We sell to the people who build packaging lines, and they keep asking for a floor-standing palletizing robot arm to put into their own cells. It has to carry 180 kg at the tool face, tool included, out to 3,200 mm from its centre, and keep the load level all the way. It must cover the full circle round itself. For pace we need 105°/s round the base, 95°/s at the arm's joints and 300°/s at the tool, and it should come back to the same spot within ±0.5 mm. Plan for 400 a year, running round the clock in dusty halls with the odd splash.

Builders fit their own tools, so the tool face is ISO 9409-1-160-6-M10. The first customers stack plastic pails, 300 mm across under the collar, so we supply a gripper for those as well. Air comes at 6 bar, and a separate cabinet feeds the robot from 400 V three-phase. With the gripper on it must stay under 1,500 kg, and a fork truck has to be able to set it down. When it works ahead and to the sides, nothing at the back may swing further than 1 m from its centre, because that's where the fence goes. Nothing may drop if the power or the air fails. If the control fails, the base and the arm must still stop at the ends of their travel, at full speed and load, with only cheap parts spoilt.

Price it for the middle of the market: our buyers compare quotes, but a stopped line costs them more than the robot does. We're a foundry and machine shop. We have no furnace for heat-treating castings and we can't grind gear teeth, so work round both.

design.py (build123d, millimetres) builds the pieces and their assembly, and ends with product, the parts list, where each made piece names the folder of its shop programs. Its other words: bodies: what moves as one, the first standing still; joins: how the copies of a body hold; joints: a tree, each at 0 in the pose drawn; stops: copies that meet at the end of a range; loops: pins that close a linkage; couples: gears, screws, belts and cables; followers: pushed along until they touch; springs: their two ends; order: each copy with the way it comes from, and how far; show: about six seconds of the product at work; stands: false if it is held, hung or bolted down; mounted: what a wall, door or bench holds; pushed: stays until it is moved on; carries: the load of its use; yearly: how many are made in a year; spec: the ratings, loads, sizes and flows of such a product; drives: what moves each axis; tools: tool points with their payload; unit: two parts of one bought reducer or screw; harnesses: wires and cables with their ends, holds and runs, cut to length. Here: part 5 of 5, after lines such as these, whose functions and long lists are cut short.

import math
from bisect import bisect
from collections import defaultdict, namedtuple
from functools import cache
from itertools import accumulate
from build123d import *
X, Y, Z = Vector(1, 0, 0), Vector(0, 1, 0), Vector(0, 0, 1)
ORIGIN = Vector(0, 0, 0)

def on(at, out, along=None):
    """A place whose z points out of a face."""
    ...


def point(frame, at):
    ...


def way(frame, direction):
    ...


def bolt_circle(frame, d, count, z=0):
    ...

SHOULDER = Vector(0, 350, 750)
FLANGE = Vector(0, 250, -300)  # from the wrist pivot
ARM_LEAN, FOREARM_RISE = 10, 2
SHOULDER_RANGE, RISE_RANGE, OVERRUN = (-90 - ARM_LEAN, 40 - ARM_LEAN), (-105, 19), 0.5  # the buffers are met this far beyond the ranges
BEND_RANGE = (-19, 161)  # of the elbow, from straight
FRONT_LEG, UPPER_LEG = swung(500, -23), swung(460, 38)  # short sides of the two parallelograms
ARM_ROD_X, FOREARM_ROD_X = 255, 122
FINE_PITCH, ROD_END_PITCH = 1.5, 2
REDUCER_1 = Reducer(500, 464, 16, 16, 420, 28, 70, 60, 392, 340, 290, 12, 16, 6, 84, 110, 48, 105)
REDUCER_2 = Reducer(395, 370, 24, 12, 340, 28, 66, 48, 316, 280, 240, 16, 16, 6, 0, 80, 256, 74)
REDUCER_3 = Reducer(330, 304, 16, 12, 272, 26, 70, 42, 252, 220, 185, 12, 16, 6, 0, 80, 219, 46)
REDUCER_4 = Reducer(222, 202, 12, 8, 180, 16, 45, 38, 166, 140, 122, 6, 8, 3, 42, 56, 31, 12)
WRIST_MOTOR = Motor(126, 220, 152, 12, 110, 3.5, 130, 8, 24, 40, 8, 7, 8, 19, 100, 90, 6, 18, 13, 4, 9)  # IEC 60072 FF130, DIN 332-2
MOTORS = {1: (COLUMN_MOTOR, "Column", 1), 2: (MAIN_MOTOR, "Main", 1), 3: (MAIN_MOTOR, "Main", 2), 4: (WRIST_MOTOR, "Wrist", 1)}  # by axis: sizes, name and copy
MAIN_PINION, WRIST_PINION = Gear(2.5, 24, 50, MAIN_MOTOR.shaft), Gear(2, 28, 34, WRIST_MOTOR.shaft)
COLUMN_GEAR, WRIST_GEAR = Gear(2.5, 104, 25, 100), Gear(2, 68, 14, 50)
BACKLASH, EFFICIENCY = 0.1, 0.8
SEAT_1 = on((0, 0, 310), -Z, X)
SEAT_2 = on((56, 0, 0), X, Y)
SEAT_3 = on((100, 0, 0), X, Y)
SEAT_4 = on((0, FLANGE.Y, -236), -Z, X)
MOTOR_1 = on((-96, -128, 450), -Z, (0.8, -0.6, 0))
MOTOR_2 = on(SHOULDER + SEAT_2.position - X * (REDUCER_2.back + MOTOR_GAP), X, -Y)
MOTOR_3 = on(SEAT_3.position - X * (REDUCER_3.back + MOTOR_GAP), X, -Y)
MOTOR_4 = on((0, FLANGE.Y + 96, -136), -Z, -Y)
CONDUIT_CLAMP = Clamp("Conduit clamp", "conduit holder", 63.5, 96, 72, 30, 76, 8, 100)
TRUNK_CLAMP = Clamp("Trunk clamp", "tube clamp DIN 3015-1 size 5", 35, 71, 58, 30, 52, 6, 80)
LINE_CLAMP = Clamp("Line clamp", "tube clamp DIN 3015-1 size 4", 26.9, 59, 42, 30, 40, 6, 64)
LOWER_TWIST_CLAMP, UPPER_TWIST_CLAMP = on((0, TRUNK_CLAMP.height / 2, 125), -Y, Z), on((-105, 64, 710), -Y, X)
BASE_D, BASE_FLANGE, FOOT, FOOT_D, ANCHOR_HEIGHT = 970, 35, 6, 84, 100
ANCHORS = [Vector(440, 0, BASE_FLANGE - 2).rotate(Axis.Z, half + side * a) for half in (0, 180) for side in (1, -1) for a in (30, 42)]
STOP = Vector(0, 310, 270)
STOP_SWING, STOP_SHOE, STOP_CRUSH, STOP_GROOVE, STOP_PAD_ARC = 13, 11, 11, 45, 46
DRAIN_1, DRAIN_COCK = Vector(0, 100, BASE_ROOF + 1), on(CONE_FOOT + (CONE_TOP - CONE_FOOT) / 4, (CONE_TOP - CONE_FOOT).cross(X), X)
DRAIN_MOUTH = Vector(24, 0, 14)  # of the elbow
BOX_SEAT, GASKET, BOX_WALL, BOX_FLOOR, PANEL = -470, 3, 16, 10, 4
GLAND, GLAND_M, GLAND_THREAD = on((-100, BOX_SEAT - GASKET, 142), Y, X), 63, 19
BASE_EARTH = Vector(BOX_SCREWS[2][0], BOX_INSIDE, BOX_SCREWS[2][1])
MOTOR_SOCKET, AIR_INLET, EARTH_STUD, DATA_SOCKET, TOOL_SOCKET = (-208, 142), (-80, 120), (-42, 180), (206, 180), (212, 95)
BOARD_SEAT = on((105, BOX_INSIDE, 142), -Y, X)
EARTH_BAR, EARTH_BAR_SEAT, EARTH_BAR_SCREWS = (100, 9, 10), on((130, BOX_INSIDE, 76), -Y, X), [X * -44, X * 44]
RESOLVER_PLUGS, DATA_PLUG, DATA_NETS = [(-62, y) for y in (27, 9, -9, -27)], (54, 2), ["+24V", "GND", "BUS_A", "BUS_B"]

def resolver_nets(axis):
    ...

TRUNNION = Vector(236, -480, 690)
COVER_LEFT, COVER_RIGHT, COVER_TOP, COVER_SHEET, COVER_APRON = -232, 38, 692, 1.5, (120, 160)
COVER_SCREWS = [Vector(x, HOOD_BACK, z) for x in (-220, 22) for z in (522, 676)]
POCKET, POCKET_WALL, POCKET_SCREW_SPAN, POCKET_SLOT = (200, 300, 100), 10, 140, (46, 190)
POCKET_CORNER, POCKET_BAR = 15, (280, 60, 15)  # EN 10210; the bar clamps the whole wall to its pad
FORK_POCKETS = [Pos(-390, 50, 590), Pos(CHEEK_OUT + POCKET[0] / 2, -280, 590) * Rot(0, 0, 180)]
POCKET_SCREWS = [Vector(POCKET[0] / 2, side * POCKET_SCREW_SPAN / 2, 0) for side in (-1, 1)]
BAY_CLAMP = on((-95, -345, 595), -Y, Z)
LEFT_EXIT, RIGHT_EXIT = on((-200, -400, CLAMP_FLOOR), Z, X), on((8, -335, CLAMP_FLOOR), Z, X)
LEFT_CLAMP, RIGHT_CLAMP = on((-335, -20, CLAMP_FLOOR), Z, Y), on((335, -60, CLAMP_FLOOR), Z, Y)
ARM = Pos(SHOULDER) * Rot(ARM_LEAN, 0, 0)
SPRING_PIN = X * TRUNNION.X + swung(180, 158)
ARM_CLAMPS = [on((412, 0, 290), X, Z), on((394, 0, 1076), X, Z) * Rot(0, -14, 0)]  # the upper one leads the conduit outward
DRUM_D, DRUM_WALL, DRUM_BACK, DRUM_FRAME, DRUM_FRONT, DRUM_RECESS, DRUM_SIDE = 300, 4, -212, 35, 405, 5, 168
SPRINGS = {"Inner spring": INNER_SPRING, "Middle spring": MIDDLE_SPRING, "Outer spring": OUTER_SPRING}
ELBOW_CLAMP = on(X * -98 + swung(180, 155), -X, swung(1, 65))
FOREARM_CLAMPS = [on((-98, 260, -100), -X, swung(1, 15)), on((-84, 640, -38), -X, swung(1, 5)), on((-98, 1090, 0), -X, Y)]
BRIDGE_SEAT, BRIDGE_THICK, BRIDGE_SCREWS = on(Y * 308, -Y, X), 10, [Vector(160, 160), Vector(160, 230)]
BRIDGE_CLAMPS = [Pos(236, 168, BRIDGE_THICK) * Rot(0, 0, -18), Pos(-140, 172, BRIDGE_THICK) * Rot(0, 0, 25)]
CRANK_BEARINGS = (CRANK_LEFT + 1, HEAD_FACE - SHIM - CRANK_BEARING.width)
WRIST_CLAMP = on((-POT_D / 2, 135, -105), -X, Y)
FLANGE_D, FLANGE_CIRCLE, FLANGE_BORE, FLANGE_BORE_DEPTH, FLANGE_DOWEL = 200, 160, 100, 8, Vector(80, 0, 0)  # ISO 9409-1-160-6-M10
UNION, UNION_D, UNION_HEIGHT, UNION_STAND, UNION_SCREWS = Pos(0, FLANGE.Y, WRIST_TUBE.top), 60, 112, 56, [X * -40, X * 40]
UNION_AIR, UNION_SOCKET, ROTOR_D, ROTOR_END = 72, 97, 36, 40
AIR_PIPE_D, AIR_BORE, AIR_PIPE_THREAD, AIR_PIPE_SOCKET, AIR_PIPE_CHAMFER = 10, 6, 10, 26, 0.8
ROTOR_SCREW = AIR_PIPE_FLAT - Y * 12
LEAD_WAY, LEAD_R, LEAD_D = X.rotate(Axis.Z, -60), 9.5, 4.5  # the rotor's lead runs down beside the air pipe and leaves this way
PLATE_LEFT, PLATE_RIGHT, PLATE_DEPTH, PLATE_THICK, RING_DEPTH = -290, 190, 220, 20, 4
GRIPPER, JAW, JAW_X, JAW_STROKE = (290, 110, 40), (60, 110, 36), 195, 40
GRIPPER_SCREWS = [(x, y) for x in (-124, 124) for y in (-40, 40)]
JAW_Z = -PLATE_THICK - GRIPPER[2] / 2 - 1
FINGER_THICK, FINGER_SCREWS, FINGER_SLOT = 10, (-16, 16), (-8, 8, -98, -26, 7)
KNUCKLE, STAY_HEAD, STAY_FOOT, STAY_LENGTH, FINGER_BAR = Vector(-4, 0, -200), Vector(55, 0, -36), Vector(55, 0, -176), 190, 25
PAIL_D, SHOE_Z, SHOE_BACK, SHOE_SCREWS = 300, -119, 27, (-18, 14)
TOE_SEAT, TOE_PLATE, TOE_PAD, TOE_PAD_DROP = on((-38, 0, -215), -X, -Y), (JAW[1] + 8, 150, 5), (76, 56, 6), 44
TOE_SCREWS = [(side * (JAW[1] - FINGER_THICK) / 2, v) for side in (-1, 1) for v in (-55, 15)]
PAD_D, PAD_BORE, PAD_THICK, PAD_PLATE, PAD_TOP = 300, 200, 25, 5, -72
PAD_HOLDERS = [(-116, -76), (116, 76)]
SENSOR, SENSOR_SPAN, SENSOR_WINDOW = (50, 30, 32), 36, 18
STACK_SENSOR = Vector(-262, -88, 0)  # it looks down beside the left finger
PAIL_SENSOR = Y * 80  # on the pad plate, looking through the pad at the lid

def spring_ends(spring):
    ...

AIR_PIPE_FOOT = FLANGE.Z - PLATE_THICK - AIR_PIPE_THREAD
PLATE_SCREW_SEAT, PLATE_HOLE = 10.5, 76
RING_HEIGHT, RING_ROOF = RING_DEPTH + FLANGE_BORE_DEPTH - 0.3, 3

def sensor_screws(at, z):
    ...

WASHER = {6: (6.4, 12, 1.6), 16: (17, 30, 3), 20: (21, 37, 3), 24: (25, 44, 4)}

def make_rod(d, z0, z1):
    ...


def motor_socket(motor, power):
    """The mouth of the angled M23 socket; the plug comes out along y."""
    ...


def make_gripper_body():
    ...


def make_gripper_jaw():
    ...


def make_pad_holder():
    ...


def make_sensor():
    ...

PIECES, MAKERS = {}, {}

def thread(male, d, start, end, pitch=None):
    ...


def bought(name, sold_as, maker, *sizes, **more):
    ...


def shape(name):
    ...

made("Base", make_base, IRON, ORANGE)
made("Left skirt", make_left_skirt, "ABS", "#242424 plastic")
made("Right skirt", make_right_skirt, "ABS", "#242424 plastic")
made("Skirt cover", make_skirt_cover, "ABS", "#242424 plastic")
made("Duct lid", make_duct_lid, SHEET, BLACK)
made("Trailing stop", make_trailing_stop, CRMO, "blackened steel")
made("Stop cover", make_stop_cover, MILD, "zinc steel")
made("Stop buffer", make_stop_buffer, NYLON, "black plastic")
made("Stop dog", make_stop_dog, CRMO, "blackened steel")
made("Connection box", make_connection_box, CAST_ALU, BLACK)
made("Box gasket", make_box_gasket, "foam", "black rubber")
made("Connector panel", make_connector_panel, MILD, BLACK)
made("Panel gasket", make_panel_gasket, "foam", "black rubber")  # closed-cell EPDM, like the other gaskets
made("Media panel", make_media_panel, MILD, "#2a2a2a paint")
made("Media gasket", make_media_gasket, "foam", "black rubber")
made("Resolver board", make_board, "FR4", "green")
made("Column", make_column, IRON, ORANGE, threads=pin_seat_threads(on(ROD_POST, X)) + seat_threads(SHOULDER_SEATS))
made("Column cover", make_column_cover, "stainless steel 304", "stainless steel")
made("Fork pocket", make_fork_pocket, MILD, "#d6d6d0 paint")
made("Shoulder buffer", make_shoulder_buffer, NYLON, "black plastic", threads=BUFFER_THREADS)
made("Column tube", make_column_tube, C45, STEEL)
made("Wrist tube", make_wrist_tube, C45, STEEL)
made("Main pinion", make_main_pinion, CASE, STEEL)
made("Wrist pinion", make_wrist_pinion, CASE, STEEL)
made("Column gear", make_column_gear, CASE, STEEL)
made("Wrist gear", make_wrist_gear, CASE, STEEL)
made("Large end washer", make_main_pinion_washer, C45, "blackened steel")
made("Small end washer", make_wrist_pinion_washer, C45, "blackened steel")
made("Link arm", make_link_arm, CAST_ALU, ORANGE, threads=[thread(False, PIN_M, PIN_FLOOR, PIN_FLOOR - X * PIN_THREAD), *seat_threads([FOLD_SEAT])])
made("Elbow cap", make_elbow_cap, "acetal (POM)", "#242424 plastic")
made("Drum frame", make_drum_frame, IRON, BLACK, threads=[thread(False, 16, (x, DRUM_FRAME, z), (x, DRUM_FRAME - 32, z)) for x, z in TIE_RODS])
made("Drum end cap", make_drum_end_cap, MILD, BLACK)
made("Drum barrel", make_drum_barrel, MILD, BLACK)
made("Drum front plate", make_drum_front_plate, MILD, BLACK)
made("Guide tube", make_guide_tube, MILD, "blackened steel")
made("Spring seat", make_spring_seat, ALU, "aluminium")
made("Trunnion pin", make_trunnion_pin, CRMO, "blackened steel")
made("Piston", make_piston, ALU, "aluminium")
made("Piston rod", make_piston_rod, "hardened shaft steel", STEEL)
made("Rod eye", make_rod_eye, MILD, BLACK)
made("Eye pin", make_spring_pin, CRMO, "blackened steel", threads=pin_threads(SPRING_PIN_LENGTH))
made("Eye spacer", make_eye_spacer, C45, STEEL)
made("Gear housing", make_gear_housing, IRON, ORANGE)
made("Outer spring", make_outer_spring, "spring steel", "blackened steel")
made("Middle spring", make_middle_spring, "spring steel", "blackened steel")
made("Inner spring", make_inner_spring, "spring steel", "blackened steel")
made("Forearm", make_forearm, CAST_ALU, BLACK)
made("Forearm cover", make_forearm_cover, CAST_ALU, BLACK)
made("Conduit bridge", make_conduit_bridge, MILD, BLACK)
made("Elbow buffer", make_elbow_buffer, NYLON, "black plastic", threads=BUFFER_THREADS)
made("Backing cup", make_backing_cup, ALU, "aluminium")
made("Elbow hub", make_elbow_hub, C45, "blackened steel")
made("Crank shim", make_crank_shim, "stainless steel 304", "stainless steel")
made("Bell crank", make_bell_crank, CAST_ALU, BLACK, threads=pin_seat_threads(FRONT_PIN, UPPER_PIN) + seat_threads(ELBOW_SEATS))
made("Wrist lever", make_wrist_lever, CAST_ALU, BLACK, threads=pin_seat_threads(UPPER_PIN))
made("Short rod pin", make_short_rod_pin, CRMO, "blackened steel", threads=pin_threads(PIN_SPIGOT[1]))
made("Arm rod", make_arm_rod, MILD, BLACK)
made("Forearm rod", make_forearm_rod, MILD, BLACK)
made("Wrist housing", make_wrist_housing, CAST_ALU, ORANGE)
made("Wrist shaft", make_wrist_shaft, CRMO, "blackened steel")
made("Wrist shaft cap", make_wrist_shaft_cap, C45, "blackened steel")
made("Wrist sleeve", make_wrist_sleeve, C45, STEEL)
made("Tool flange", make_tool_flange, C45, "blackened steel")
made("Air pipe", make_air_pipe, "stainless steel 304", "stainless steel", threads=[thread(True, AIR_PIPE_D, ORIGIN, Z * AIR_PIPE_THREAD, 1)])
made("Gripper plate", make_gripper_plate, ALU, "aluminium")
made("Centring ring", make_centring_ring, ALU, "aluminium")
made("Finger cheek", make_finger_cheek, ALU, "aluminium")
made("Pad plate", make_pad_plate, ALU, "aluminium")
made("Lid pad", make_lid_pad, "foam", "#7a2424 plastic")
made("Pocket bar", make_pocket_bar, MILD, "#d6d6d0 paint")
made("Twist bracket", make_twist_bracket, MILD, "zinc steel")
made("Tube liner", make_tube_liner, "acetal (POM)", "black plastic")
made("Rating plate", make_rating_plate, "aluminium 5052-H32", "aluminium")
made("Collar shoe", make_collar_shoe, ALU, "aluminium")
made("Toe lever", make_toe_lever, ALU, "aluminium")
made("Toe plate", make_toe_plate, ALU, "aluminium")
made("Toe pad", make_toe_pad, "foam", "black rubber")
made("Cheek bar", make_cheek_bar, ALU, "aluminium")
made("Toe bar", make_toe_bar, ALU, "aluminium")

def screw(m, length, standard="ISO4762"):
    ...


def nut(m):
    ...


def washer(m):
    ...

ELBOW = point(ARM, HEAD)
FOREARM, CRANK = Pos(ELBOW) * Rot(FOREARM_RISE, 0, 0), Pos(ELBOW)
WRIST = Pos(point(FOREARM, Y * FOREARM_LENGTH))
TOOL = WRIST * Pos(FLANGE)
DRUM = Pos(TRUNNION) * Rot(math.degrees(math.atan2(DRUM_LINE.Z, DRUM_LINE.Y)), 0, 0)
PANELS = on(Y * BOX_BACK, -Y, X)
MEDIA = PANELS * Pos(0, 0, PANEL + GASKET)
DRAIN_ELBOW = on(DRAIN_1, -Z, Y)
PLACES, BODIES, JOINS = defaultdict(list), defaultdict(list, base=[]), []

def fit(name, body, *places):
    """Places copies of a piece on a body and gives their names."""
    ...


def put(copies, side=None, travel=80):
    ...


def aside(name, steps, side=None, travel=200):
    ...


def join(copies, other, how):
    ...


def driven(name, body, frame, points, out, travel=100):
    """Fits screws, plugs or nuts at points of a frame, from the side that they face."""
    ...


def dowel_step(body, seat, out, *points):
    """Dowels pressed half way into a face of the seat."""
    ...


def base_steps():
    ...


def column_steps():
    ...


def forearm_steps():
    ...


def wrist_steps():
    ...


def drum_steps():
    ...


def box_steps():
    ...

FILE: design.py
def finger_steps(body, frame):
    inside, outside, seat, sides = JAW[1] / 2, JAW[1] / 2 + FINGER_THICK, frame * TOE_SEAT, (Y, -Y)

    def plate(name, side, face):
        return put(fit(name, body, frame * on(side * (face - FINGER_THICK / 2) + Y * FINGER_THICK / 2, -Y, X)), way(frame, side), 30)

    def screws(m, length, side, face, *points):
        return driven(screw(m, length), body, frame, [p + side * face for p in points], side, 50)

    def stay_nut(at, out, side):
        return put(fit(nut(10), body, frame * on(at + out * FINGER_BAR / 2, out)), way(frame, side), 30)

    steps = [put(fit("Toe bar", body, frame * Pos(STAY_FOOT))),
             *(step for side in sides for step in (plate("Toe lever", side, inside), screws(10, 25, side, inside, STAY_FOOT))),
             put(toe := fit("Toe plate", body, seat), way(seat, Z), 30),
             driven(screw(5, 16), body, seat, [(u, v, TOE_PLATE[2]) for u, v in TOE_SCREWS], Z, 30),
             put(join(fit("Toe pad", body, seat * Pos(0, -TOE_PAD_DROP, TOE_PLATE[2])), toe[0], "glue"), way(seat, Z), 30),
             put(fit("Toe bar", body, frame * Pos(KNUCKLE)), Z),
             *(step for side in sides for step in (plate("Finger cheek", side, outside), screws(10, 35, side, outside, KNUCKLE))),
             put(fit("Collar shoe", body, frame * Pos(0, 0, SHOE_Z - FINGER_THICK / 2)), way(frame, -X)),
             *(screws(5, 20, side, outside, *(Vector(x, 0, SHOE_Z) for x in SHOE_SCREWS)) for side in sides),
             put(fit("Cheek bar", body, frame * Pos(STAY_HEAD)), way(frame, X)),
             *(screws(10, 25, side, outside, STAY_HEAD) for side in sides),
             stay_nut(STAY_FOOT, Z, X), stay_nut(STAY_HEAD, -Z, X),
             put(fit(bought("Stay", f"ROD M10x{STAY_LENGTH}", make_rod, 10, -STAY_LENGTH, 0), body, frame * Pos((STAY_HEAD + STAY_FOOT + Z * STAY_LENGTH) / 2)), Z, STAY_LENGTH + 10),
             stay_nut(STAY_HEAD, Z, Z), stay_nut(STAY_FOOT, -Z, -Z)]
    return [*aside(f"{body} finger", steps, way(frame, X), 150), *(screws(10, 25, side, outside, *(X * x for x in FINGER_SCREWS)) for side in sides)]

def gripper_steps():
    # It grips without current and is opened by its valve; the check valves keep the grip when the air fails, and the switch reports that.
    sold_as = "pneumatic twin cylinder, wide parallel gripper, 40 mm a jaw, 350 N at 6 bar, with spring-return 24 V valve, pilot-operated check valves and pressure switch"
    body = bought("Gripper body", sold_as, make_gripper_body, material="aluminium", finish="aluminium", grams=3200,
                  threads=[thread(False, 8, (x, y, -PLATE_THICK), (x, y, -PLATE_THICK - 13)) for x, y in GRIPPER_SCREWS]
                  + [thread(False, AIR_PIPE_D, Z * -PLATE_THICK, Z * -(PLATE_THICK + AIR_PIPE_THREAD + 2), 1)])
    jaw = bought("Gripper jaw", sold_as, make_gripper_jaw, material="aluminium", finish="aluminium", grams=900,
                 threads=[thread(False, 10, X * x + side * JAW[1] / 2, X * x + side * (JAW[1] / 2 - 18)) for x in FINGER_SCREWS for side in (Y, -Y)])
    holder = bought("Pad holder", "pad holder M20x1.5, tapped M8", make_pad_holder, material="steel", finish="blackened steel", grams=220,
                     threads=[thread(True, 20, ORIGIN, Z * -22, FINE_PITCH), thread(False, 8, Z * PAD_TOP, Z * (PAD_TOP + 14))])
    pail_sensor, stack_sensor = (bought(name, f"photoelectric sensor with background suppression, {reach} mm, 24 V 0.5 W, M8 socket", make_sensor, material="ABS", finish="black plastic", grams=40)
                                 for name, reach in (("Pail sensor", 60), ("Stack sensor", 600)))  # the second looks past the pail, for the top of the stack
    jaws = {name: TOOL * Rot(0, 0, turn) * Pos(JAW_X, 0, JAW_Z) for name, turn in (("right jaw", 0), ("left jaw", 180))}
    unit = [put(fit(body, "flange", TOOL) + [fit(jaw, name, frame)[0] for name, frame in jaws.items()]),
            put(join(fit("Air pipe", "flange", WRIST * Pos(0, FLANGE.Y, AIR_PIPE_FOOT)), "Gripper body-1", "glue"), Z, 30)]  # anaerobic sealant seals and locks its thread
    plate = [put(fit("Gripper plate", "flange", TOOL * Pos(0, 0, -PLATE_THICK))),
             put(fit("Centring ring", "flange", TOOL * Pos(0, 0, -RING_DEPTH)), Z),
             dowel_step("flange", "Gripper plate-1", Z, point(TOOL, FLANGE_DOWEL - Z * 2)),
             driven(holder, "flange", TOOL, [(x, y, 0) for x, y in PAD_HOLDERS], Z),
             put(fit(stack_sensor, "flange", TOOL * Pos(STACK_SENSOR)), Z),
             driven(screw(4, 16), "flange", TOOL, sensor_screws(STACK_SENSOR, 8), Z)]
    pad = TOOL * Pos(0, 0, PAD_TOP - PAD_PLATE)
    return [*aside("gripper plate", plate, -Z),
            driven(screw(10, 25), "flange", TOOL, bolt_circle(Location(), FLANGE_CIRCLE, 6, PLATE_SCREW_SEAT - PLATE_THICK), -Z),
            *aside("gripper", unit, -Z, 300),
            *({"put": fit(screw(8, 30), "flange", *(TOOL * Pos(x, y) for x, y in GRIPPER_SCREWS if x * side > 0)), "path": [[0, 0, 35], [side * 80, 0, 0], [0, 300, 0]]} for side in (-1, 1)),
            driven(screw(5, 12, "ISO4026"), "flange", WRIST * UNION, [ROTOR_SCREW], -Y, 30),
            *aside("pad", [put(fit("Pad plate", "flange", pad)), put(join(fit("Lid pad", "flange", pad * Pos(0, 0, -PAD_THICK)), "Pad plate-1", "glue"), -Z),
                           put(fit(pail_sensor, "flange", pad * Pos(PAIL_SENSOR + Z * PAD_PLATE)), Z),
                           driven(screw(4, 12), "flange", pad, sensor_screws(PAIL_SENSOR, PAD_PLATE + 8), Z)], -Z, 100),
            driven(screw(8, 16), "flange", pad, [(x, y, 0) for x, y in PAD_HOLDERS], -Z),
            *(step for name, frame in jaws.items() for step in finger_steps(name, frame))]


def closing_steps():  # the studs are set in the floor first and the robot is lowered over them
    anchor = bought("Anchor stud", f"ROD M24x{ANCHOR_HEIGHT}", make_rod, 24, -ANCHOR_HEIGHT, 0)
    return [put(fit("Column cover", "column", Location()), -Y),
            driven(screw(5, 10), "column", Pos(0, -COVER_SHEET), COVER_SCREWS, -Y),
            *(step for frame in FORK_POCKETS for step in (put(fit("Fork pocket", "column", frame), way(frame, -X)),
                                                          put(fit("Pocket bar", "column", frame * Pos(POCKET[0] / 2 - POCKET_WALL, 0)), -Y, 300),
                                                          driven(screw(20, 55), "column", frame * Pos(-POCKET_WALL - POCKET_BAR[2], 0), POCKET_SCREWS, -X, 260))),
            put(fit(anchor, "base", *(Pos(p.X, p.Y, ANCHOR_HEIGHT) for p in ANCHORS)), -Z, 110),
            *({"put": fit(name, "base", *(Pos(p + Z * rise) for p in ANCHORS if p.X * side > 0)), "path": [[0, 0, 69 - rise], [side * 200, 0, 0]]}
              for name, rise in ((washer(24), 0), (nut(24), WASHER[24][2])) for side in (1, -1))]


ORDER = [*aside("base", base_steps()), *column_steps(), *forearm_steps(), *wrist_steps(), *drum_steps(), *gripper_steps(), *box_steps(), *closing_steps()]


# ======== Wiring
# The cabinet holds the four servo drivers, the brake supply, their fuses, the contactors and the stop circuit; the board has a fuse of its own.
# Motor connector: 3 x 400 V from each driver, 15 A (40 A at the drives' peak) to motors 1 to 3 and 4 A to motor 4; 24 V 1 A to each brake.
# The motors' cores are sheathed one by one and lie loose, so that they bear the twist; the signal cables beside them are screened.
# Data socket: 24 V 0.3 A and RS-485 for the resolver board, whose J1 to J4 reach the resolvers and winding sensors.
# Tool socket: 24 V 0.3 A for the gripper's valve, pressure switch and two sensors. Air inlet: 6 bar. Both cross axis 4 in the rotary union.
# Earth bar: the motor connector's PE, the earth stud, the base and the four motor frames.
def spots(frame, *points):
    return [list(point(frame, p)) for p in points]


def wire_end(copy, by, frame, at, out, **more):
    return {"on": copy, "by": by, "at": list(point(frame, at)), "out": list(way(frame, out)), **more}


def clamped(clamp, number, frame):
    return {"by": f"{clamp.name}-{number}", "at": list(point(frame, Z * clamp.height / 2)), "along": list(way(frame, X))}


def breakout(frame, at, along):
    return {"at": list(point(frame, at)), "along": list(way(frame, along))}


def covered(cover, *via):
    return {"via": list(via), "cover": cover}


def tool_cable(kind, d, start, end, *screen):
    cores = (("TOOL_24V", "brown"), ("OPEN", "white"), ("TOOL_0V", "blue"), ("PAIL", "black"), ("AIR_OK", "grey"), ("STACK", "pink"), *screen)
    return {"kind": kind, "d": d, "from": start, "to": end, "cores": [[net, str(pin), str(pin), colour, 0.3] for pin, (net, colour) in enumerate(cores, 1)]}


def cable_set():
    motors, world, conduit = {1: MOTOR_1, 2: MOTOR_2, 3: FOREARM * MOTOR_3, 4: WRIST * MOTOR_4}, Location(), "conduit 48"
    ends = {"supply": wire_end("Motor connector-1", "screw", PANELS, (*MOTOR_SOCKET, PANEL - 12), -Z, row=list(Z), pitch=5, amps=40),  # two rows of terminals
            "earth": wire_end("Earth bar-1", "ferrule", EARTH_BAR_SEAT, (-15, 0, EARTH_BAR[2]), Z, row=list(X), pitch=10),
            "tool": wire_end("Tool socket-1", "solder", PANELS, (*TOOL_SOCKET, PANEL - 18), -Z),
            "inlet": wire_end("Air inlet-1", "fitting", MEDIA, (*AIR_INLET, PANEL - 18), -Z),
            "union": wire_end("Rotary union stator-1", "M12 8", WRIST * UNION, (-UNION_D / 2, 0, UNION_SOCKET), -X),
            "air": wire_end("Rotary union stator-1", "fitting", WRIST * UNION, (-UNION_D / 2, 0, UNION_AIR), -X)}
    cables = [{"kind": "PU hose 8x6", "d": 8, "from": "inlet", "to": "air"}, tool_cable("7x0.25 screened robot cable", 5.8, "tool", "union", ("TOOL_SCREEN", "green"))]
    for axis, frame in motors.items():
        motor, size, number = MOTORS[axis]
        copy, (mm2, d) = f"{size} motor housing-{number}", (1, 4) if motor is WRIST_MOTOR else (4, 5.7)
        for name, plug, power in ((f"m{axis}", "M23 6", True), (f"r{axis}", "M23 12", False)):
            ends[name] = wire_end(copy, plug, frame, motor_socket(motor, power), Y)
        ends[f"j{axis}"] = {"board": "Resolver board-1", "ref": f"J{axis}", "keyed": "numbered sleeve and lead length"}
        single = {"kind": f"1x{mm2} sheathed robot cable 600 V", "d": d, "to": f"m{axis}"}
        cables += [single | {"from": "supply", "cores": [[f"{phase}{axis}", str(5 * axis - 4 + k), pin, "black", motor.amps]]} for k, (phase, pin) in enumerate(zip("UVW", "126"))]
        cables += [single | {"from": "earth", "cores": [["PE", str(axis), "3", "green-yellow", 0]]},
                   {"kind": "2x0.5 robot cable", "d": 5, "from": "supply", "to": f"m{axis}",
                    "cores": [[f"BRAKE{axis}_{pole}", str(5 * axis - 5 + pin), str(pin), colour, 1] for pole, pin, colour in (("P", 4, "red"), ("N", 5, "blue"))]}]
        colours = ("white", "brown", "green", "yellow", "grey", "pink", "blue", "red", "black")  # the last is the screen's drain wire
        cables += [{"kind": "9x0.14 screened twisted-pair robot cable", "d": 5.4, "from": f"j{axis}", "to": f"r{axis}",
                    "cores": [[net, str(pin), str(pin), colour, 0.05] for pin, (net, colour) in enumerate(zip(resolver_nets(axis), colours), 1)]}]
    conduit_clamps = (LEFT_EXIT, LEFT_CLAMP, RIGHT_EXIT, RIGHT_CLAMP, *(ARM * frame for frame in ARM_CLAMPS), *(CRANK * BRIDGE_SEAT * frame for frame in BRIDGE_CLAMPS))
    holds = {"gland": {"by": "Trunk gland-1", "at": list(point(GLAND, Z * 8)), "along": list(Y)},
             "below": clamped(TRUNK_CLAMP, 1, LOWER_TWIST_CLAMP), "above": clamped(TRUNK_CLAMP, 2, UPPER_TWIST_CLAMP), "column": clamped(TRUNK_CLAMP, 3, BAY_CLAMP),
             **{f"c{k}": clamped(CONDUIT_CLAMP, k, frame) for k, frame in enumerate(conduit_clamps, 1)},
             **{f"l{k}": clamped(LINE_CLAMP, k, frame) for k, frame in enumerate((*(FOREARM * frame for frame in (ELBOW_CLAMP, *FOREARM_CLAMPS)), WRIST * WRIST_CLAMP), 1)},
             "bay": breakout(world, (-95, -374, 520), Z), "shoulder": breakout(world, (-330, 160, 455), Y)}
    runs = [covered("sleeve", "supply", 195, "gland"), covered("sleeve", "earth", 325, [60, -548, 76], [-70, -545, 110], "gland"), ["inlet", 250, [-20, -545, 140], [-50, -530, 190], "gland"],
            ["tool", 410, [150, -530, 80], [-40, -545, 110], "gland"],
            *([f"j{axis}", 260, *spots(BOARD_SEAT, (x - 70, y, 80)), "gland"] for axis, (x, y) in enumerate(RESOLVER_PLUGS, 1)),
            covered("sleeve", "gland", 538, [-80, -320, 115], [-20, -100, 40], "below"), ["below", 740, [0, 0, 450], [25, -30, 600], "above"],
            covered("sleeve", "above", 580, [-200, -10, 706], [-212, -150, 708], [-175, -290, 712], [-112, -368, 680], "column"),
            covered("sleeve", "column", 76, "bay"),
            covered("sleeve", "bay", 420, [-170, -370, 490], [-170, -330, 640], "m1"), ["bay", 475, [-190, -380, 510], [-180, -340, 690], "r1"],
            covered("sleeve", "bay", 140, "c1"), covered(conduit, "c1", 560, [-320, -385, 450], [-425, -250, 465], [-355, -110, 455], "c2", 181, "shoulder"),
            covered("sleeve", "shoulder", 270, "m2"), ["shoulder", 252, "r2"],
            covered("sleeve", "bay", 150, [-62, -368, 458], "c3"),
            covered(conduit, "c3", 510, [120, -330, 450], [300, -220, 455], "c4", 960, [400, 160, 490], [445, 320, 750], "c5", 805, *spots(ARM, (490, 0, 680)), "c6",
                    750, *spots(CRANK, (515, 30, -65), (605, 120, 45), (480, 240, 110)), "c7",  # this loop takes the swing of axis 2 against the bell crank
                    387, *spots(CRANK, (20, 262, 205)), "c8"),
            covered("sleeve", "c8", 655, *spots(CRANK, (-265, 190, 105), (-280, 40, 115), (-180, -100, 135)), "l1"),  # and this one the forearm's
            covered("sleeve", "l1", 480, *spots(FOREARM, (-190, -190, -40), (-235, -160, -170)), "m3"),
            ["l1", 490, *spots(FOREARM, (-205, -190, 15), (-310, -160, -30), (-285, -125, -135)), "r3"],
            covered("conduit 20", "l1", 690, *spots(FOREARM, (-122, -175, -70), (-122, -20, -175), (-120, 130, -140)), "l2", 388, "l3", 454, "l4", 705, *spots(WRIST, (-220, -30, -20)), "l5"),
            covered("sleeve", "l5", 260, *spots(WRIST, (-160, 260, -50)), "m4"), ["l5", 320, *spots(WRIST, (-180, 270, -20)), "r4"],
            ["l5", 170, "union"], ["l5", 185, "air"]]
    return {"name": "Cable set", "after": "Screw M3x6-1", "ends": ends, "holds": holds, "runs": runs, "cables": cables}


def earth_lead(name, terminal, end, *run):
    ends = {"bar": wire_end("Earth bar-1", "ferrule", EARTH_BAR_SEAT, (10 + 10 * terminal, 0, EARTH_BAR[2]), Z), "far": end}
    return {"name": f"{name} earth lead", "after": "Screw M3x6-1", "ends": ends, "runs": [["bar", *run, "far"]], "wires": [["PE", "bar.1", "far.1", "4 mm2 flex green-yellow"]]}


def sensor_lead(name, net, at, out, *run):
    ends = {"sensor": wire_end(f"{name}-1", "M8 3", TOOL, at + out * SENSOR[1] / 2 + Z * 20, out), "gripper": wire_end("Gripper body-1", "M8 3", TOOL, out * GRIPPER[1] / 2 + (-100, 0, JAW_Z), out)}
    cores = [[core, pin, pin, colour, 0.05] for core, pin, colour in (("TOOL_24V", "1", "brown"), (net, "2", "black"), ("TOOL_0V", "3", "blue"))]
    return {"name": f"{name} lead", "ends": ends, "runs": [["sensor", *run, "gripper"]], "cables": [{"kind": "3x0.25 sensor cable", "d": 4, "from": "sensor", "to": "gripper", "cores": cores}]}


HARNESSES = [
    cable_set(),
    {"name": "Data lead", "after": "Screw M3x6-1",
     "ends": {"j5": {"board": "Resolver board-1", "ref": "J5"}, "socket": wire_end("Data socket-1", "solder", PANELS, (*DATA_SOCKET, PANEL - 18), -Z)},
     "runs": [covered("twisted", "j5", 160, [190, -530, 120], "socket")],
     "wires": [[net, f"j5.{pin}", f"socket.{pin}", f"AWG24 {colour}", 0.3] for pin, (net, colour) in enumerate(zip(DATA_NETS, ("red", "black", "green", "yellow")), 1)]},
    earth_lead("Connector", 0, wire_end("Motor connector-1", "screw", PANELS, (MOTOR_SOCKET[0], MOTOR_SOCKET[1] - 53, PANEL - 12), -Z), 445, [60, -565, 66], [-170, -520, 68]),
    earth_lead("Stud", 1, wire_end("Earth stud-1", "ring M6", MEDIA, (*EARTH_STUD, 0), X, row=list(Y)), 295, [140, -555, 90], [60, -572, 170]),
    earth_lead("Base", 2, wire_end("Base earth screw-1", "ring M8", Location(), BASE_EARTH, Z, row=list(-Y)), 215, [165, -540, 90], [205, -525, 145], [236, -494, 125]),
    {"name": "Gripper lead",
     "ends": {"rotor": wire_end("Rotary union rotor-1", "lead", WRIST * UNION, LEAD_WAY * LEAD_R + Z * ROTOR_END, -Z),
              "gripper": wire_end("Gripper body-1", "M8 6", TOOL, (120, -GRIPPER[1] / 2, JAW_Z), -Y, fitted_in_place=True)},
     "holds": {"ring": {"by": "Centring ring-1", **breakout(TOOL, LEAD_WAY * LEAD_R + Z * (RING_HEIGHT - RING_DEPTH - RING_ROOF / 2), -Z)}},
     "runs": [["rotor", 198, "ring", 242, *spots(TOOL, LEAD_WAY * 55 - Z * 15, (62, -100, -30), (95, -135, JAW_Z)), "gripper"]],
     "cables": [tool_cable("6x0.14 sensor cable", LEAD_D, "rotor", "gripper")]},
    sensor_lead("Stack sensor", "STACK", STACK_SENSOR, -Y, 330, *spots(TOOL, (-195, -190, 0))),
    sensor_lead("Pail sensor", "PAIL", PAIL_SENSOR + Z * PAD_TOP, Y, 175, *spots(TOOL, (-50, 160, -45))),
    {"name": "Drain hose", "after": "Drain cock-1",
     "ends": {"elbow": wire_end("Drain elbow-1", "fitting", DRAIN_ELBOW, DRAIN_MOUTH, X), "cock": wire_end("Drain cock-1", "fitting", DRAIN_COCK, Z * -18, -Z)},
     "runs": [["elbow", 305, "cock"]], "cables": [{"kind": "PU hose 10x7", "d": 10, "from": "elbow", "to": "cock"}]},
]

if __name__ == "__main__":
    assembly = Compound(children=[
        PLACES["Base"][0] * shape("Base"),  # Base-1
        PLACES["Drain elbow"][0] * shape("Drain elbow"),  # Drain elbow-1
        PLACES["Drain cock"][0] * shape("Drain cock"),  # Drain cock-1
        *[at * shape("Diamond pin") for at in PLACES["Diamond pin"]],  # Diamond pin
        *[at * shape("Dowel") for at in PLACES["Dowel"]],  # Dowel
        *[at * shape("Stop buffer") for at in PLACES["Stop buffer"]],  # Stop buffer
        PLACES["Trailing stop"][0] * shape("Trailing stop"),  # Trailing stop-1
        PLACES["Stop cover"][0] * shape("Stop cover"),  # Stop cover-1
        *[at * shape("Screw M12x30") for at in PLACES["Screw M12x30"]],  # Screw M12x30
        PLACES["Left skirt"][0] * shape("Left skirt"),  # Left skirt-1
        PLACES["Right skirt"][0] * shape("Right skirt"),  # Right skirt-1
        PLACES["Duct lid"][0] * shape("Duct lid"),  # Duct lid-1
        *[at * shape("Screw M5x10") for at in PLACES["Screw M5x10"]],  # Screw M5x10
        *[at * shape("Washer M6") for at in PLACES["Washer M6"]],  # Washer M6
        *[at * shape("Screw M6x16") for at in PLACES["Screw M6x16"]],  # Screw M6x16
        PLACES["Skirt cover"][0] * shape("Skirt cover"),  # Skirt cover-1
        *[at * shape("Tapping screw") for at in PLACES["Tapping screw"]],  # Tapping screw
        PLACES["Column"][0] * shape("Column"),  # Column-1
        PLACES["Stop dog"][0] * shape("Stop dog"),  # Stop dog-1
        PLACES["Column tube"][0] * shape("Column tube"),  # Column tube-1
        PLACES["Tube liner"][0] * shape("Tube liner"),  # Tube liner-1
        PLACES["Reducer 1 case"][0] * shape("Reducer 1 case"),  # Reducer 1 case-1
        *[at * shape("Reducer 1 main bearing") for at in PLACES["Reducer 1 main bearing"]],  # Reducer 1 main bearing
        PLACES["Reducer 1 seal"][0] * shape("Reducer 1 seal"),  # Reducer 1 seal-1
        PLACES["Reducer 1 carrier"][0] * shape("Reducer 1 carrier"),  # Reducer 1 carrier-1
        *[at * shape("Reducer 1 crank") for at in PLACES["Reducer 1 crank"]],  # Reducer 1 crank
        *[at * shape("Reducer 1 cycloid disc") for at in PLACES["Reducer 1 cycloid disc"]],  # Reducer 1 cycloid disc
        PLACES["Reducer 1 input gear"][0] * shape("Reducer 1 input gear"),  # Reducer 1 input gear-1
        PLACES["O ring 415x3"][0] * shape("O ring 415x3"),  # O ring 415x3-1
        PLACES["Column gear"][0] * shape("Column gear"),  # Column gear-1
        *[at * shape("Screw M8x25") for at in PLACES["Screw M8x25"]],  # Screw M8x25
        PLACES["O ring 248x3"][0] * shape("O ring 248x3"),  # O ring 248x3-1
        *[at * shape("Screw M16x55") for at in PLACES["Screw M16x55"]],  # Screw M16x55
        *[at * shape("Screw M16x50") for at in PLACES["Screw M16x50"]],  # Screw M16x50
        PLACES["Lip seal 80"][0] * shape("Lip seal 80"),  # Lip seal 80-1
        PLACES["Twist bracket"][0] * shape("Twist bracket"),  # Twist bracket-1
        *[at * shape("Screw M8x16") for at in PLACES["Screw M8x16"]],  # Screw M8x16
        *[at * shape("Trunk clamp") for at in PLACES["Trunk clamp"]],  # Trunk clamp
        *[at * shape("Screw M6x60") for at in PLACES["Screw M6x60"]],  # Screw M6x60
        *[at * shape("Conduit clamp") for at in PLACES["Conduit clamp"]],  # Conduit clamp
        *[at * shape("Screw M8x70") for at in PLACES["Screw M8x70"]],  # Screw M8x70
        *[at * shape("Oil plug") for at in PLACES["Oil plug"]],  # Oil plug
        PLACES["Gauge cartridge 72"][0] * shape("Gauge cartridge 72"),  # Gauge cartridge 72-1
        PLACES["Column motor housing"][0] * shape("Column motor housing"),  # Column motor housing-1
        PLACES["Column motor stator"][0] * shape("Column motor stator"),  # Column motor stator-1
        *[at * shape("Column motor bearing") for at in PLACES["Column motor bearing"]],  # Column motor bearing
        PLACES["Column motor brake"][0] * shape("Column motor brake"),  # Column motor brake-1
        PLACES["Column motor resolver"][0] * shape("Column motor resolver"),  # Column motor resolver-1
        PLACES["Column motor rotor"][0] * shape("Column motor rotor"),  # Column motor rotor-1
        *[at * shape("Main key") for at in PLACES["Main key"]],  # Main key
        *[at * shape("Main pinion") for at in PLACES["Main pinion"]],  # Main pinion
        *[at * shape("Large end washer") for at in PLACES["Large end washer"]],  # Large end washer
        *[at * shape("Countersunk screw M12x30") for at in PLACES["Countersunk screw M12x30"]],  # Countersunk screw M12x30
        *[at * shape("O ring 174x3") for at in PLACES["O ring 174x3"]],  # O ring 174x3
        PLACES["Reducer 2 case"][0] * shape("Reducer 2 case"),  # Reducer 2 case-1
        *[at * shape("Reducer 2 main bearing") for at in PLACES["Reducer 2 main bearing"]],  # Reducer 2 main bearing
        PLACES["Reducer 2 seal"][0] * shape("Reducer 2 seal"),  # Reducer 2 seal-1
        PLACES["Reducer 2 carrier"][0] * shape("Reducer 2 carrier"),  # Reducer 2 carrier-1
        *[at * shape("Reducer 2 crank") for at in PLACES["Reducer 2 crank"]],  # Reducer 2 crank
        *[at * shape("Reducer 2 cycloid disc") for at in PLACES["Reducer 2 cycloid disc"]],  # Reducer 2 cycloid disc
        PLACES["Reducer 2 input gear"][0] * shape("Reducer 2 input gear"),  # Reducer 2 input gear-1
        PLACES["O ring 335x3"][0] * shape("O ring 335x3"),  # O ring 335x3-1
        *[at * shape("Screw M12x50") for at in PLACES["Screw M12x50"]],  # Screw M12x50
        *[at * shape("Main motor housing") for at in PLACES["Main motor housing"]],  # Main motor housing
        *[at * shape("Main motor stator") for at in PLACES["Main motor stator"]],  # Main motor stator
        *[at * shape("Main motor bearing") for at in PLACES["Main motor bearing"]],  # Main motor bearing
        *[at * shape("Main motor brake") for at in PLACES["Main motor brake"]],  # Main motor brake
        *[at * shape("Main motor resolver") for at in PLACES["Main motor resolver"]],  # Main motor resolver
        *[at * shape("Main motor rotor") for at in PLACES["Main motor rotor"]],  # Main motor rotor
        *[at * shape("Shoulder buffer") for at in PLACES["Shoulder buffer"]],  # Shoulder buffer
        *[at * shape("Short rod pin") for at in PLACES["Short rod pin"]],  # Short rod pin
        PLACES["Link arm"][0] * shape("Link arm"),  # Link arm-1
        *[at * shape("Washer M16") for at in PLACES["Washer M16"]],  # Washer M16
        *[at * shape("Screw M16x70") for at in PLACES["Screw M16x70"]],  # Screw M16x70
        PLACES["Gauge cartridge 89"][0] * shape("Gauge cartridge 89"),  # Gauge cartridge 89-1
        PLACES["Set screw M12x12"][0] * shape("Set screw M12x12"),  # Set screw M12x12-1
        *[at * shape("Elbow buffer") for at in PLACES["Elbow buffer"]],  # Elbow buffer
        PLACES["Bell crank"][0] * shape("Bell crank"),  # Bell crank-1
        *[at * shape("Crank bearing inner ring") for at in PLACES["Crank bearing inner ring"]],  # Crank bearing inner ring
        *[at * shape("Crank bearing outer ring") for at in PLACES["Crank bearing outer ring"]],  # Crank bearing outer ring
        PLACES["Elbow hub"][0] * shape("Elbow hub"),  # Elbow hub-1
        PLACES["Hub dowel"][0] * shape("Hub dowel"),  # Hub dowel-1
        PLACES["Crank shim"][0] * shape("Crank shim"),  # Crank shim-1
        PLACES["Forearm"][0] * shape("Forearm"),  # Forearm-1
        PLACES["Backing cup"][0] * shape("Backing cup"),  # Backing cup-1
        PLACES["Gear housing"][0] * shape("Gear housing"),  # Gear housing-1
        PLACES["Reducer 3 case"][0] * shape("Reducer 3 case"),  # Reducer 3 case-1
        *[at * shape("Reducer 3 main bearing") for at in PLACES["Reducer 3 main bearing"]],  # Reducer 3 main bearing
        PLACES["Reducer 3 seal"][0] * shape("Reducer 3 seal"),  # Reducer 3 seal-1
        PLACES["Reducer 3 carrier"][0] * shape("Reducer 3 carrier"),  # Reducer 3 carrier-1
        *[at * shape("Reducer 3 crank") for at in PLACES["Reducer 3 crank"]],  # Reducer 3 crank
        *[at * shape("Reducer 3 cycloid disc") for at in PLACES["Reducer 3 cycloid disc"]],  # Reducer 3 cycloid disc
        PLACES["Reducer 3 input gear"][0] * shape("Reducer 3 input gear"),  # Reducer 3 input gear-1
        PLACES["O ring 267x3"][0] * shape("O ring 267x3"),  # O ring 267x3-1
        *[at * shape("Screw M12x65") for at in PLACES["Screw M12x65"]],  # Screw M12x65
        PLACES["Forearm cover"][0] * shape("Forearm cover"),  # Forearm cover-1
        *[at * shape("Screw M8x20") for at in PLACES["Screw M8x20"]],  # Screw M8x20
        *[at * shape("Line clamp") for at in PLACES["Line clamp"]],  # Line clamp
        *[at * shape("Screw M6x40") for at in PLACES["Screw M6x40"]],  # Screw M6x40
        *[at * shape("Wrist bearing inner ring") for at in PLACES["Wrist bearing inner ring"]],  # Wrist bearing inner ring
        *[at * shape("Wrist bearing outer ring") for at in PLACES["Wrist bearing outer ring"]],  # Wrist bearing outer ring
        *[at * shape("Lip seal 60") for at in PLACES["Lip seal 60"]],  # Lip seal 60
        PLACES["Conduit bridge"][0] * shape("Conduit bridge"),  # Conduit bridge-1
        *[at * shape("Screw M16x110") for at in PLACES["Screw M16x110"]],  # Screw M16x110
        PLACES["Elbow cap"][0] * shape("Elbow cap"),  # Elbow cap-1
        *[at * shape("Screw M5x16") for at in PLACES["Screw M5x16"]],  # Screw M5x16
        *[at * shape("Screw M10x30") for at in PLACES["Screw M10x30"]],  # Screw M10x30
        PLACES["Wrist housing"][0] * shape("Wrist housing"),  # Wrist housing-1
        PLACES["Wrist tube"][0] * shape("Wrist tube"),  # Wrist tube-1
        PLACES["Reducer 4 case"][0] * shape("Reducer 4 case"),  # Reducer 4 case-1
        *[at * shape("Reducer 4 main bearing") for at in PLACES["Reducer 4 main bearing"]],  # Reducer 4 main bearing
        PLACES["Reducer 4 seal"][0] * shape("Reducer 4 seal"),  # Reducer 4 seal-1
        PLACES["Reducer 4 carrier"][0] * shape("Reducer 4 carrier"),  # Reducer 4 carrier-1
        *[at * shape("Reducer 4 crank") for at in PLACES["Reducer 4 crank"]],  # Reducer 4 crank
        *[at * shape("Reducer 4 cycloid disc") for at in PLACES["Reducer 4 cycloid disc"]],  # Reducer 4 cycloid disc
        PLACES["Reducer 4 input gear"][0] * shape("Reducer 4 input gear"),  # Reducer 4 input gear-1
        PLACES["O ring 175x3"][0] * shape("O ring 175x3"),  # O ring 175x3-1
        PLACES["Wrist gear"][0] * shape("Wrist gear"),  # Wrist gear-1
        *[at * shape("Screw M6x20") for at in PLACES["Screw M6x20"]],  # Screw M6x20
        PLACES["O ring 96x3"][0] * shape("O ring 96x3"),  # O ring 96x3-1
        *[at * shape("Screw M8x30") for at in PLACES["Screw M8x30"]],  # Screw M8x30
        PLACES["Tool flange"][0] * shape("Tool flange"),  # Tool flange-1
        PLACES["Lip seal 40"][0] * shape("Lip seal 40"),  # Lip seal 40-1
        PLACES["Gauge cartridge 134"][0] * shape("Gauge cartridge 134"),  # Gauge cartridge 134-1
        PLACES["Rotary union stator"][0] * shape("Rotary union stator"),  # Rotary union stator-1
        PLACES["Rotary union rotor"][0] * shape("Rotary union rotor"),  # Rotary union rotor-1
        PLACES["O ring 10x2"][0] * shape("O ring 10x2"),  # O ring 10x2-1
        PLACES["Wrist motor housing"][0] * shape("Wrist motor housing"),  # Wrist motor housing-1
        PLACES["Wrist motor stator"][0] * shape("Wrist motor stator"),  # Wrist motor stator-1
        *[at * shape("Wrist motor bearing") for at in PLACES["Wrist motor bearing"]],  # Wrist motor bearing
        PLACES["Wrist motor brake"][0] * shape("Wrist motor brake"),  # Wrist motor brake-1
        PLACES["Wrist motor resolver"][0] * shape("Wrist motor resolver"),  # Wrist motor resolver-1
        PLACES["Wrist motor rotor"][0] * shape("Wrist motor rotor"),  # Wrist motor rotor-1
        PLACES["Wrist key"][0] * shape("Wrist key"),  # Wrist key-1
        PLACES["Wrist pinion"][0] * shape("Wrist pinion"),  # Wrist pinion-1
        *[at * shape("Small end washer") for at in PLACES["Small end washer"]],  # Small end washer
        *[at * shape("Countersunk screw M8x20") for at in PLACES["Countersunk screw M8x20"]],  # Countersunk screw M8x20
        PLACES["O ring 104x3"][0] * shape("O ring 104x3"),  # O ring 104x3-1
        *[at * shape("Wrist sleeve") for at in PLACES["Wrist sleeve"]],  # Wrist sleeve
        PLACES["Wrist shaft"][0] * shape("Wrist shaft"),  # Wrist shaft-1
        PLACES["Wrist shim"][0] * shape("Wrist shim"),  # Wrist shim-1
        PLACES["Wrist shaft cap"][0] * shape("Wrist shaft cap"),  # Wrist shaft cap-1
        PLACES["Countersunk screw M10x30"][0] * shape("Countersunk screw M10x30"),  # Countersunk screw M10x30-1
        PLACES["Gauge cartridge 31"][0] * shape("Gauge cartridge 31"),  # Gauge cartridge 31-1
        PLACES["Arm rod"][0] * shape("Arm rod"),  # Arm rod-1
        *[at * shape("Rod end") for at in PLACES["Rod end"]],  # Rod end
        *[at * shape("Rod end inner ring") for at in PLACES["Rod end inner ring"]],  # Rod end inner ring
        *[at * shape("Thin nut M24") for at in PLACES["Thin nut M24"]],  # Thin nut M24
        PLACES["Wrist lever"][0] * shape("Wrist lever"),  # Wrist lever-1
        PLACES["Forearm rod"][0] * shape("Forearm rod"),  # Forearm rod-1
        PLACES["Drum front plate"][0] * shape("Drum front plate"),  # Drum front plate-1
        PLACES["Guide tube"][0] * shape("Guide tube"),  # Guide tube-1
        *[at * shape("Guide bush") for at in PLACES["Guide bush"]],  # Guide bush
        PLACES["Rod wiper"][0] * shape("Rod wiper"),  # Rod wiper-1
        PLACES["Spring seat"][0] * shape("Spring seat"),  # Spring seat-1
        *[at * shape("Screw M8x40") for at in PLACES["Screw M8x40"]],  # Screw M8x40
        PLACES["Rod eye"][0] * shape("Rod eye"),  # Rod eye-1
        PLACES["Eye bearing inner ring"][0] * shape("Eye bearing inner ring"),  # Eye bearing inner ring-1
        PLACES["Eye bearing outer ring"][0] * shape("Eye bearing outer ring"),  # Eye bearing outer ring-1
        PLACES["Circlip"][0] * shape("Circlip"),  # Circlip-1
        PLACES["Eye spacer"][0] * shape("Eye spacer"),  # Eye spacer-1
        PLACES["Eye stud"][0] * shape("Eye stud"),  # Eye stud-1
        PLACES["Eye lock nut"][0] * shape("Eye lock nut"),  # Eye lock nut-1
        PLACES["Drum frame"][0] * shape("Drum frame"),  # Drum frame-1
        *[at * shape("Trunnion bearing outer ring") for at in PLACES["Trunnion bearing outer ring"]],  # Trunnion bearing outer ring
        *[at * shape("Trunnion bearing inner ring") for at in PLACES["Trunnion bearing inner ring"]],  # Trunnion bearing inner ring
        *[at * shape("Tie rod") for at in PLACES["Tie rod"]],  # Tie rod
        PLACES["Piston rod"][0] * shape("Piston rod"),  # Piston rod-1
        PLACES["Piston"][0] * shape("Piston"),  # Piston-1
        PLACES["Washer M20"][0] * shape("Washer M20"),  # Washer M20-1
        PLACES["Screw M20x80"][0] * shape("Screw M20x80"),  # Screw M20x80-1
        PLACES["Inner spring"][0] * shape("Inner spring"),  # Inner spring-1
        PLACES["Middle spring"][0] * shape("Middle spring"),  # Middle spring-1
        PLACES["Outer spring"][0] * shape("Outer spring"),  # Outer spring-1
        PLACES["Drum barrel"][0] * shape("Drum barrel"),  # Drum barrel-1
        PLACES["Breather"][0] * shape("Breather"),  # Breather-1
        *[at * shape("Lock nut M16") for at in PLACES["Lock nut M16"]],  # Lock nut M16
        PLACES["Drum end cap"][0] * shape("Drum end cap"),  # Drum end cap-1
        *[at * shape("Screw M10x25") for at in PLACES["Screw M10x25"]],  # Screw M10x25
        *[at * shape("Trunnion pin") for at in PLACES["Trunnion pin"]],  # Trunnion pin
        *[at * shape("Screw M12x40") for at in PLACES["Screw M12x40"]],  # Screw M12x40
        PLACES["Eye pin"][0] * shape("Eye pin"),  # Eye pin-1
        PLACES["Gripper body"][0] * shape("Gripper body"),  # Gripper body-1
        *[at * shape("Gripper jaw") for at in PLACES["Gripper jaw"]],  # Gripper jaw
        PLACES["Air pipe"][0] * shape("Air pipe"),  # Air pipe-1
        PLACES["Gripper plate"][0] * shape("Gripper plate"),  # Gripper plate-1
        PLACES["Centring ring"][0] * shape("Centring ring"),  # Centring ring-1
        *[at * shape("Pad holder") for at in PLACES["Pad holder"]],  # Pad holder
        PLACES["Stack sensor"][0] * shape("Stack sensor"),  # Stack sensor-1
        *[at * shape("Screw M4x16") for at in PLACES["Screw M4x16"]],  # Screw M4x16
        PLACES["Set screw M5x12"][0] * shape("Set screw M5x12"),  # Set screw M5x12-1
        PLACES["Pad plate"][0] * shape("Pad plate"),  # Pad plate-1
        PLACES["Lid pad"][0] * shape("Lid pad"),  # Lid pad-1
        PLACES["Pail sensor"][0] * shape("Pail sensor"),  # Pail sensor-1
        *[at * shape("Screw M4x12") for at in PLACES["Screw M4x12"]],  # Screw M4x12
        *[at * shape("Toe bar") for at in PLACES["Toe bar"]],  # Toe bar
        *[at * shape("Toe lever") for at in PLACES["Toe lever"]],  # Toe lever
        *[at * shape("Toe plate") for at in PLACES["Toe plate"]],  # Toe plate
        *[at * shape("Toe pad") for at in PLACES["Toe pad"]],  # Toe pad
        *[at * shape("Finger cheek") for at in PLACES["Finger cheek"]],  # Finger cheek
        *[at * shape("Screw M10x35") for at in PLACES["Screw M10x35"]],  # Screw M10x35
        *[at * shape("Collar shoe") for at in PLACES["Collar shoe"]],  # Collar shoe
        *[at * shape("Screw M5x20") for at in PLACES["Screw M5x20"]],  # Screw M5x20
        *[at * shape("Cheek bar") for at in PLACES["Cheek bar"]],  # Cheek bar
        *[at * shape("Nut M10") for at in PLACES["Nut M10"]],  # Nut M10
        *[at * shape("Stay") for at in PLACES["Stay"]],  # Stay
        PLACES["Box gasket"][0] * shape("Box gasket"),  # Box gasket-1
        *[at * shape("Gasket spacer") for at in PLACES["Gasket spacer"]],  # Gasket spacer
        PLACES["Connection box"][0] * shape("Connection box"),  # Connection box-1
        PLACES["Trunk gland"][0] * shape("Trunk gland"),  # Trunk gland-1
        PLACES["Gland nut"][0] * shape("Gland nut"),  # Gland nut-1
        PLACES["Base earth screw"][0] * shape("Base earth screw"),  # Base earth screw-1
        PLACES["Earth bar"][0] * shape("Earth bar"),  # Earth bar-1
        *[at * shape("Standoff") for at in PLACES["Standoff"]],  # Standoff
        PLACES["Resolver board"][0] * shape("Resolver board"),  # Resolver board-1
        *[at * shape("Screw M3x6") for at in PLACES["Screw M3x6"]],  # Screw M3x6
        PLACES["Rating plate"][0] * shape("Rating plate"),  # Rating plate-1
        PLACES["Panel gasket"][0] * shape("Panel gasket"),  # Panel gasket-1
        PLACES["Connector panel"][0] * shape("Connector panel"),  # Connector panel-1
        PLACES["Motor connector"][0] * shape("Motor connector"),  # Motor connector-1
        *[at * shape("Screw M4x8") for at in PLACES["Screw M4x8"]],  # Screw M4x8
        PLACES["Data socket"][0] * shape("Data socket"),  # Data socket-1
        *[at * shape("Thin nut M20") for at in PLACES["Thin nut M20"]],  # Thin nut M20
        PLACES["Tool socket"][0] * shape("Tool socket"),  # Tool socket-1
        *[at * shape("Toothed washer M5") for at in PLACES["Toothed washer M5"]],  # Toothed washer M5
        *[at * shape("Screw M5x12") for at in PLACES["Screw M5x12"]],  # Screw M5x12
        PLACES["Media gasket"][0] * shape("Media gasket"),  # Media gasket-1
        *[at * shape("Media spacer") for at in PLACES["Media spacer"]],  # Media spacer
        PLACES["Media panel"][0] * shape("Media panel"),  # Media panel-1
        *[at * shape("Blanking cover") for at in PLACES["Blanking cover"]],  # Blanking cover
        PLACES["Air inlet"][0] * shape("Air inlet"),  # Air inlet-1
        PLACES["Earth stud"][0] * shape("Earth stud"),  # Earth stud-1
        PLACES["Toothed washer M6"][0] * shape("Toothed washer M6"),  # Toothed washer M6-1
        PLACES["Nut M6"][0] * shape("Nut M6"),  # Nut M6-1
        PLACES["Column cover"][0] * shape("Column cover"),  # Column cover-1
        *[at * shape("Fork pocket") for at in PLACES["Fork pocket"]],  # Fork pocket
        *[at * shape("Pocket bar") for at in PLACES["Pocket bar"]],  # Pocket bar
        *[at * shape("Screw M20x55") for at in PLACES["Screw M20x55"]],  # Screw M20x55
        *[at * shape("Anchor stud") for at in PLACES["Anchor stud"]],  # Anchor stud
        *[at * shape("Washer M24") for at in PLACES["Washer M24"]],  # Washer M24
        *[at * shape("Nut M24") for at in PLACES["Nut M24"]],  # Nut M24
    ])


def hinge(name, parent, body, at, axis, *limits, **more):
    return {"name": name, "type": "hinge", "on": parent, "moves": body, "at": list(at), "axis": list(axis), **({"range": list(limits)} if limits else {}), **more}


def slide(*words, **more):
    return hinge(*words, **more) | {"type": "slide"}

def drive(axis, ratio, speed, limit):
    motor, size, k = MOTORS[axis]
    return {"joint": f"axis {axis}", "by": [f"{size} motor stator-{k}", f"{size} motor rotor-{k}"], "speed": speed, "brake": True,
            "rated": round(motor.rated * ratio * EFFICIENCY), "peak": min(round(motor.peak * ratio * EFFICIENCY), limit)}


SPUR_1, SPUR_4 = COLUMN_GEAR.teeth / MAIN_PINION.teeth, WRIST_GEAR.teeth / WRIST_PINION.teeth
ELBOW_BEND = 90 + ARM_LEAN - FOREARM_RISE

product = {
    "name": "Four-axis palletizing robot, 180 kg, 3200 mm, with pail gripper",
    "yearly": 400,
    "pieces": PIECES,
    "bodies": BODIES,
    "joins": JOINS,
    "joints": [
        hinge("axis 1", "base", "column", SEAT_1.position, Z, -185, 185),
        hinge("axis 2", "column", "link arm", SHOULDER + SEAT_2.position, X, *SHOULDER_RANGE),
        # As on every parallelogram palletizer, the share of this range that is open depends on axis 2: the gear housing's shroud
        # keeps the forearm within RISE_RANGE, and its horn ends BEND_RANGE
        hinge("axis 3", "link arm", "forearm", ELBOW + SEAT_3.position, X, ELBOW_BEND - BEND_RANGE[1], ELBOW_BEND - BEND_RANGE[0]),
        hinge("wrist pivot", "forearm", "wrist", WRIST.position, X),
        hinge("axis 4", "wrist", "flange", point(WRIST, SEAT_4.position), Z, -350, 350),
        hinge("crank pivot", "link arm", "bell crank", ELBOW + X * CRANK_BEARINGS[1], X),
        # The rod ends, here and under loops, are ball joints that only turn about x
        hinge("arm rod pivot", "column", "arm rod", SHOULDER + FRONT_LEG + X * ARM_ROD_X, X),
        hinge("forearm rod pivot", "bell crank", "forearm rod", ELBOW + UPPER_LEG + X * FOREARM_ROD_X, X),
        hinge("drum pivot", "column", "drum", TRUNNION, X),
        slide("piston stroke", "drum", "piston", point(DRUM, Y * DRUM_FRONT), way(DRUM, Y), -12, 270),
        hinge("stop travel", "base", "trailing stop", Z * STOP.Z, Z, -STOP_SWING, STOP_SWING),
        hinge("gear 1", "column", "gear 1", SEAT_1.position, Z),
        hinge("rotor 1", "column", "rotor 1", MOTOR_1.position, Z),
        hinge("rotor 2", "column", "rotor 2", MOTOR_2.position, X),
        hinge("rotor 3", "forearm", "rotor 3", point(FOREARM, MOTOR_3.position), X),
        hinge("gear 4", "wrist", "gear 4", point(WRIST, SEAT_4.position), Z),
        hinge("rotor 4", "wrist", "rotor 4", point(WRIST, MOTOR_4.position), Z),
        slide("right jaw", "flange", "right jaw", point(TOOL, (JAW_X, 0, JAW_Z)), X, -JAW_STROKE / 2, JAW_STROKE / 2),
        slide("left jaw", "flange", "left jaw", point(TOOL, (-JAW_X, 0, JAW_Z)), -X, -JAW_STROKE / 2, JAW_STROKE / 2),
    ],
    "loops": [
        {"between": ["arm rod", "bell crank"], "at": list(ELBOW + FRONT_LEG + X * ARM_ROD_X), "axis": list(X)},
        {"between": ["forearm rod", "wrist"], "at": list(WRIST.position + UPPER_LEG + X * FOREARM_ROD_X), "axis": list(X)},
        {"between": ["piston", "link arm"], "at": list(point(ARM, SPRING_PIN)), "axis": list(X)},
    ],
    "couples": [
        {"follows": "gear 1", "drive": "axis 1", "ratio": -REDUCER_1.ratio, "between": ["Reducer 1 input gear-1", "Reducer 1 carrier-1"], "unit": True},
        {"follows": "rotor 1", "drive": "gear 1", "ratio": -SPUR_1, "between": ["Main pinion-1", "Column gear-1"]},
        {"follows": "rotor 2", "drive": "axis 2", "ratio": REDUCER_2.ratio, "between": ["Reducer 2 input gear-1", "Reducer 2 carrier-1"], "unit": True},
        {"follows": "rotor 3", "drive": "axis 3", "ratio": -REDUCER_3.ratio, "between": ["Reducer 3 input gear-1", "Reducer 3 carrier-1"], "unit": True},
        {"follows": "gear 4", "drive": "axis 4", "ratio": REDUCER_4.ratio, "between": ["Reducer 4 input gear-1", "Reducer 4 carrier-1"], "unit": True},
        {"follows": "rotor 4", "drive": "gear 4", "ratio": -SPUR_4, "between": ["Wrist pinion-1", "Wrist gear-1"]},
    ],
    "followers": [{"joint": "stop travel", "between": ["Trailing stop-1", "Stop dog-1"], "pushed": True}],
    # The buffers of axes 2 and 3 are met just beyond the controller's ranges; axis 4 needs no stop.
    "stops": [
        *({"joint": "stop travel", "at": side * STOP_SWING, "between": ["Trailing stop-1", f"Stop buffer-{k}"]} for k, side in ((1, -1), (2, 1))),
        *({"joint": name, "at": side * JAW_STROKE / 2, "between": [f"Gripper jaw-{k}", "Gripper body-1"]} for k, name in ((1, "right jaw"), (2, "left jaw")) for side in (-1, 1)),
    ],
    "springs": [{"copy": f"{name}-1", "from": ["piston", list(point(DRUM, Y * spring_ends(spring)[0]))], "to": ["drum", list(point(DRUM, Y * spring_ends(spring)[1]))]}
                for name, spring in SPRINGS.items()],
    # At full reach with 180 kg, axis 2 holds 8.9 kNm less the springs' 5, and axis 3 holds 3.5 kNm; each axis is at speed in 0.7 s.
    "drives": [
        drive(1, REDUCER_1.ratio * SPUR_1, 105, 9000),
        drive(2, REDUCER_2.ratio, 95, 12000),
        drive(3, REDUCER_3.ratio, 95, 10000),
        drive(4, REDUCER_4.ratio * SPUR_4, 300, 1000),
        *({"joint": name, "by": ["Gripper body-1", f"Gripper jaw-{k}"], "rated": 350, "peak": 350, "speed": 150} for k, name in ((1, "right jaw"), (2, "left jaw"))),
    ],
    "tools": [{"on": "Tool flange-1", "at": list(TOOL.position), "payload_kg": 180}],
    "carries": [{"on": ["Tool flange-1"], "newtons": 1770}],
    "harnesses": HARNESSES,
    "order": ORDER,
    "show": [
        {"move": {"axis 1": 20, "axis 2": -30, "axis 3": -6, "right jaw": 20, "left jaw": 20}, "seconds": 1.2},
        {"move": {"right jaw": -10, "left jaw": -10}, "seconds": 0.4},
        {"move": {"axis 2": -14, "axis 3": 4}, "seconds": 0.7},
        {"move": {"axis 1": -90, "axis 4": 180}, "seconds": 1.7},
        {"move": {"axis 2": -30, "axis 3": -23}, "seconds": 0.9},
        {"move": {"right jaw": 20, "left jaw": 20}, "seconds": 0.4},
        {"move": {"axis 2": -14, "axis 3": 4}, "seconds": 0.8},
        {"move": {"axis 1": 0, "axis 2": 0, "axis 3": 0, "axis 4": 0, "right jaw": 0, "left jaw": 0}, "seconds": 1.4},
    ],
    "stands": False,
    "mounted": ["Base-1", *(f"Anchor stud-{k + 1}" for k in range(len(ANCHORS)))],
    "spec": {"grams": 1215000, "volts": 400, "mates": [["Tool flange-1", "PCD 160"]],  # 1200 kg, and an estimated 15 kg for the gripper
             "loads": [{"on": "Tool flange-1", "newtons": 1770, "way": list(-Z), "at": list(TOOL.position)}]},
}
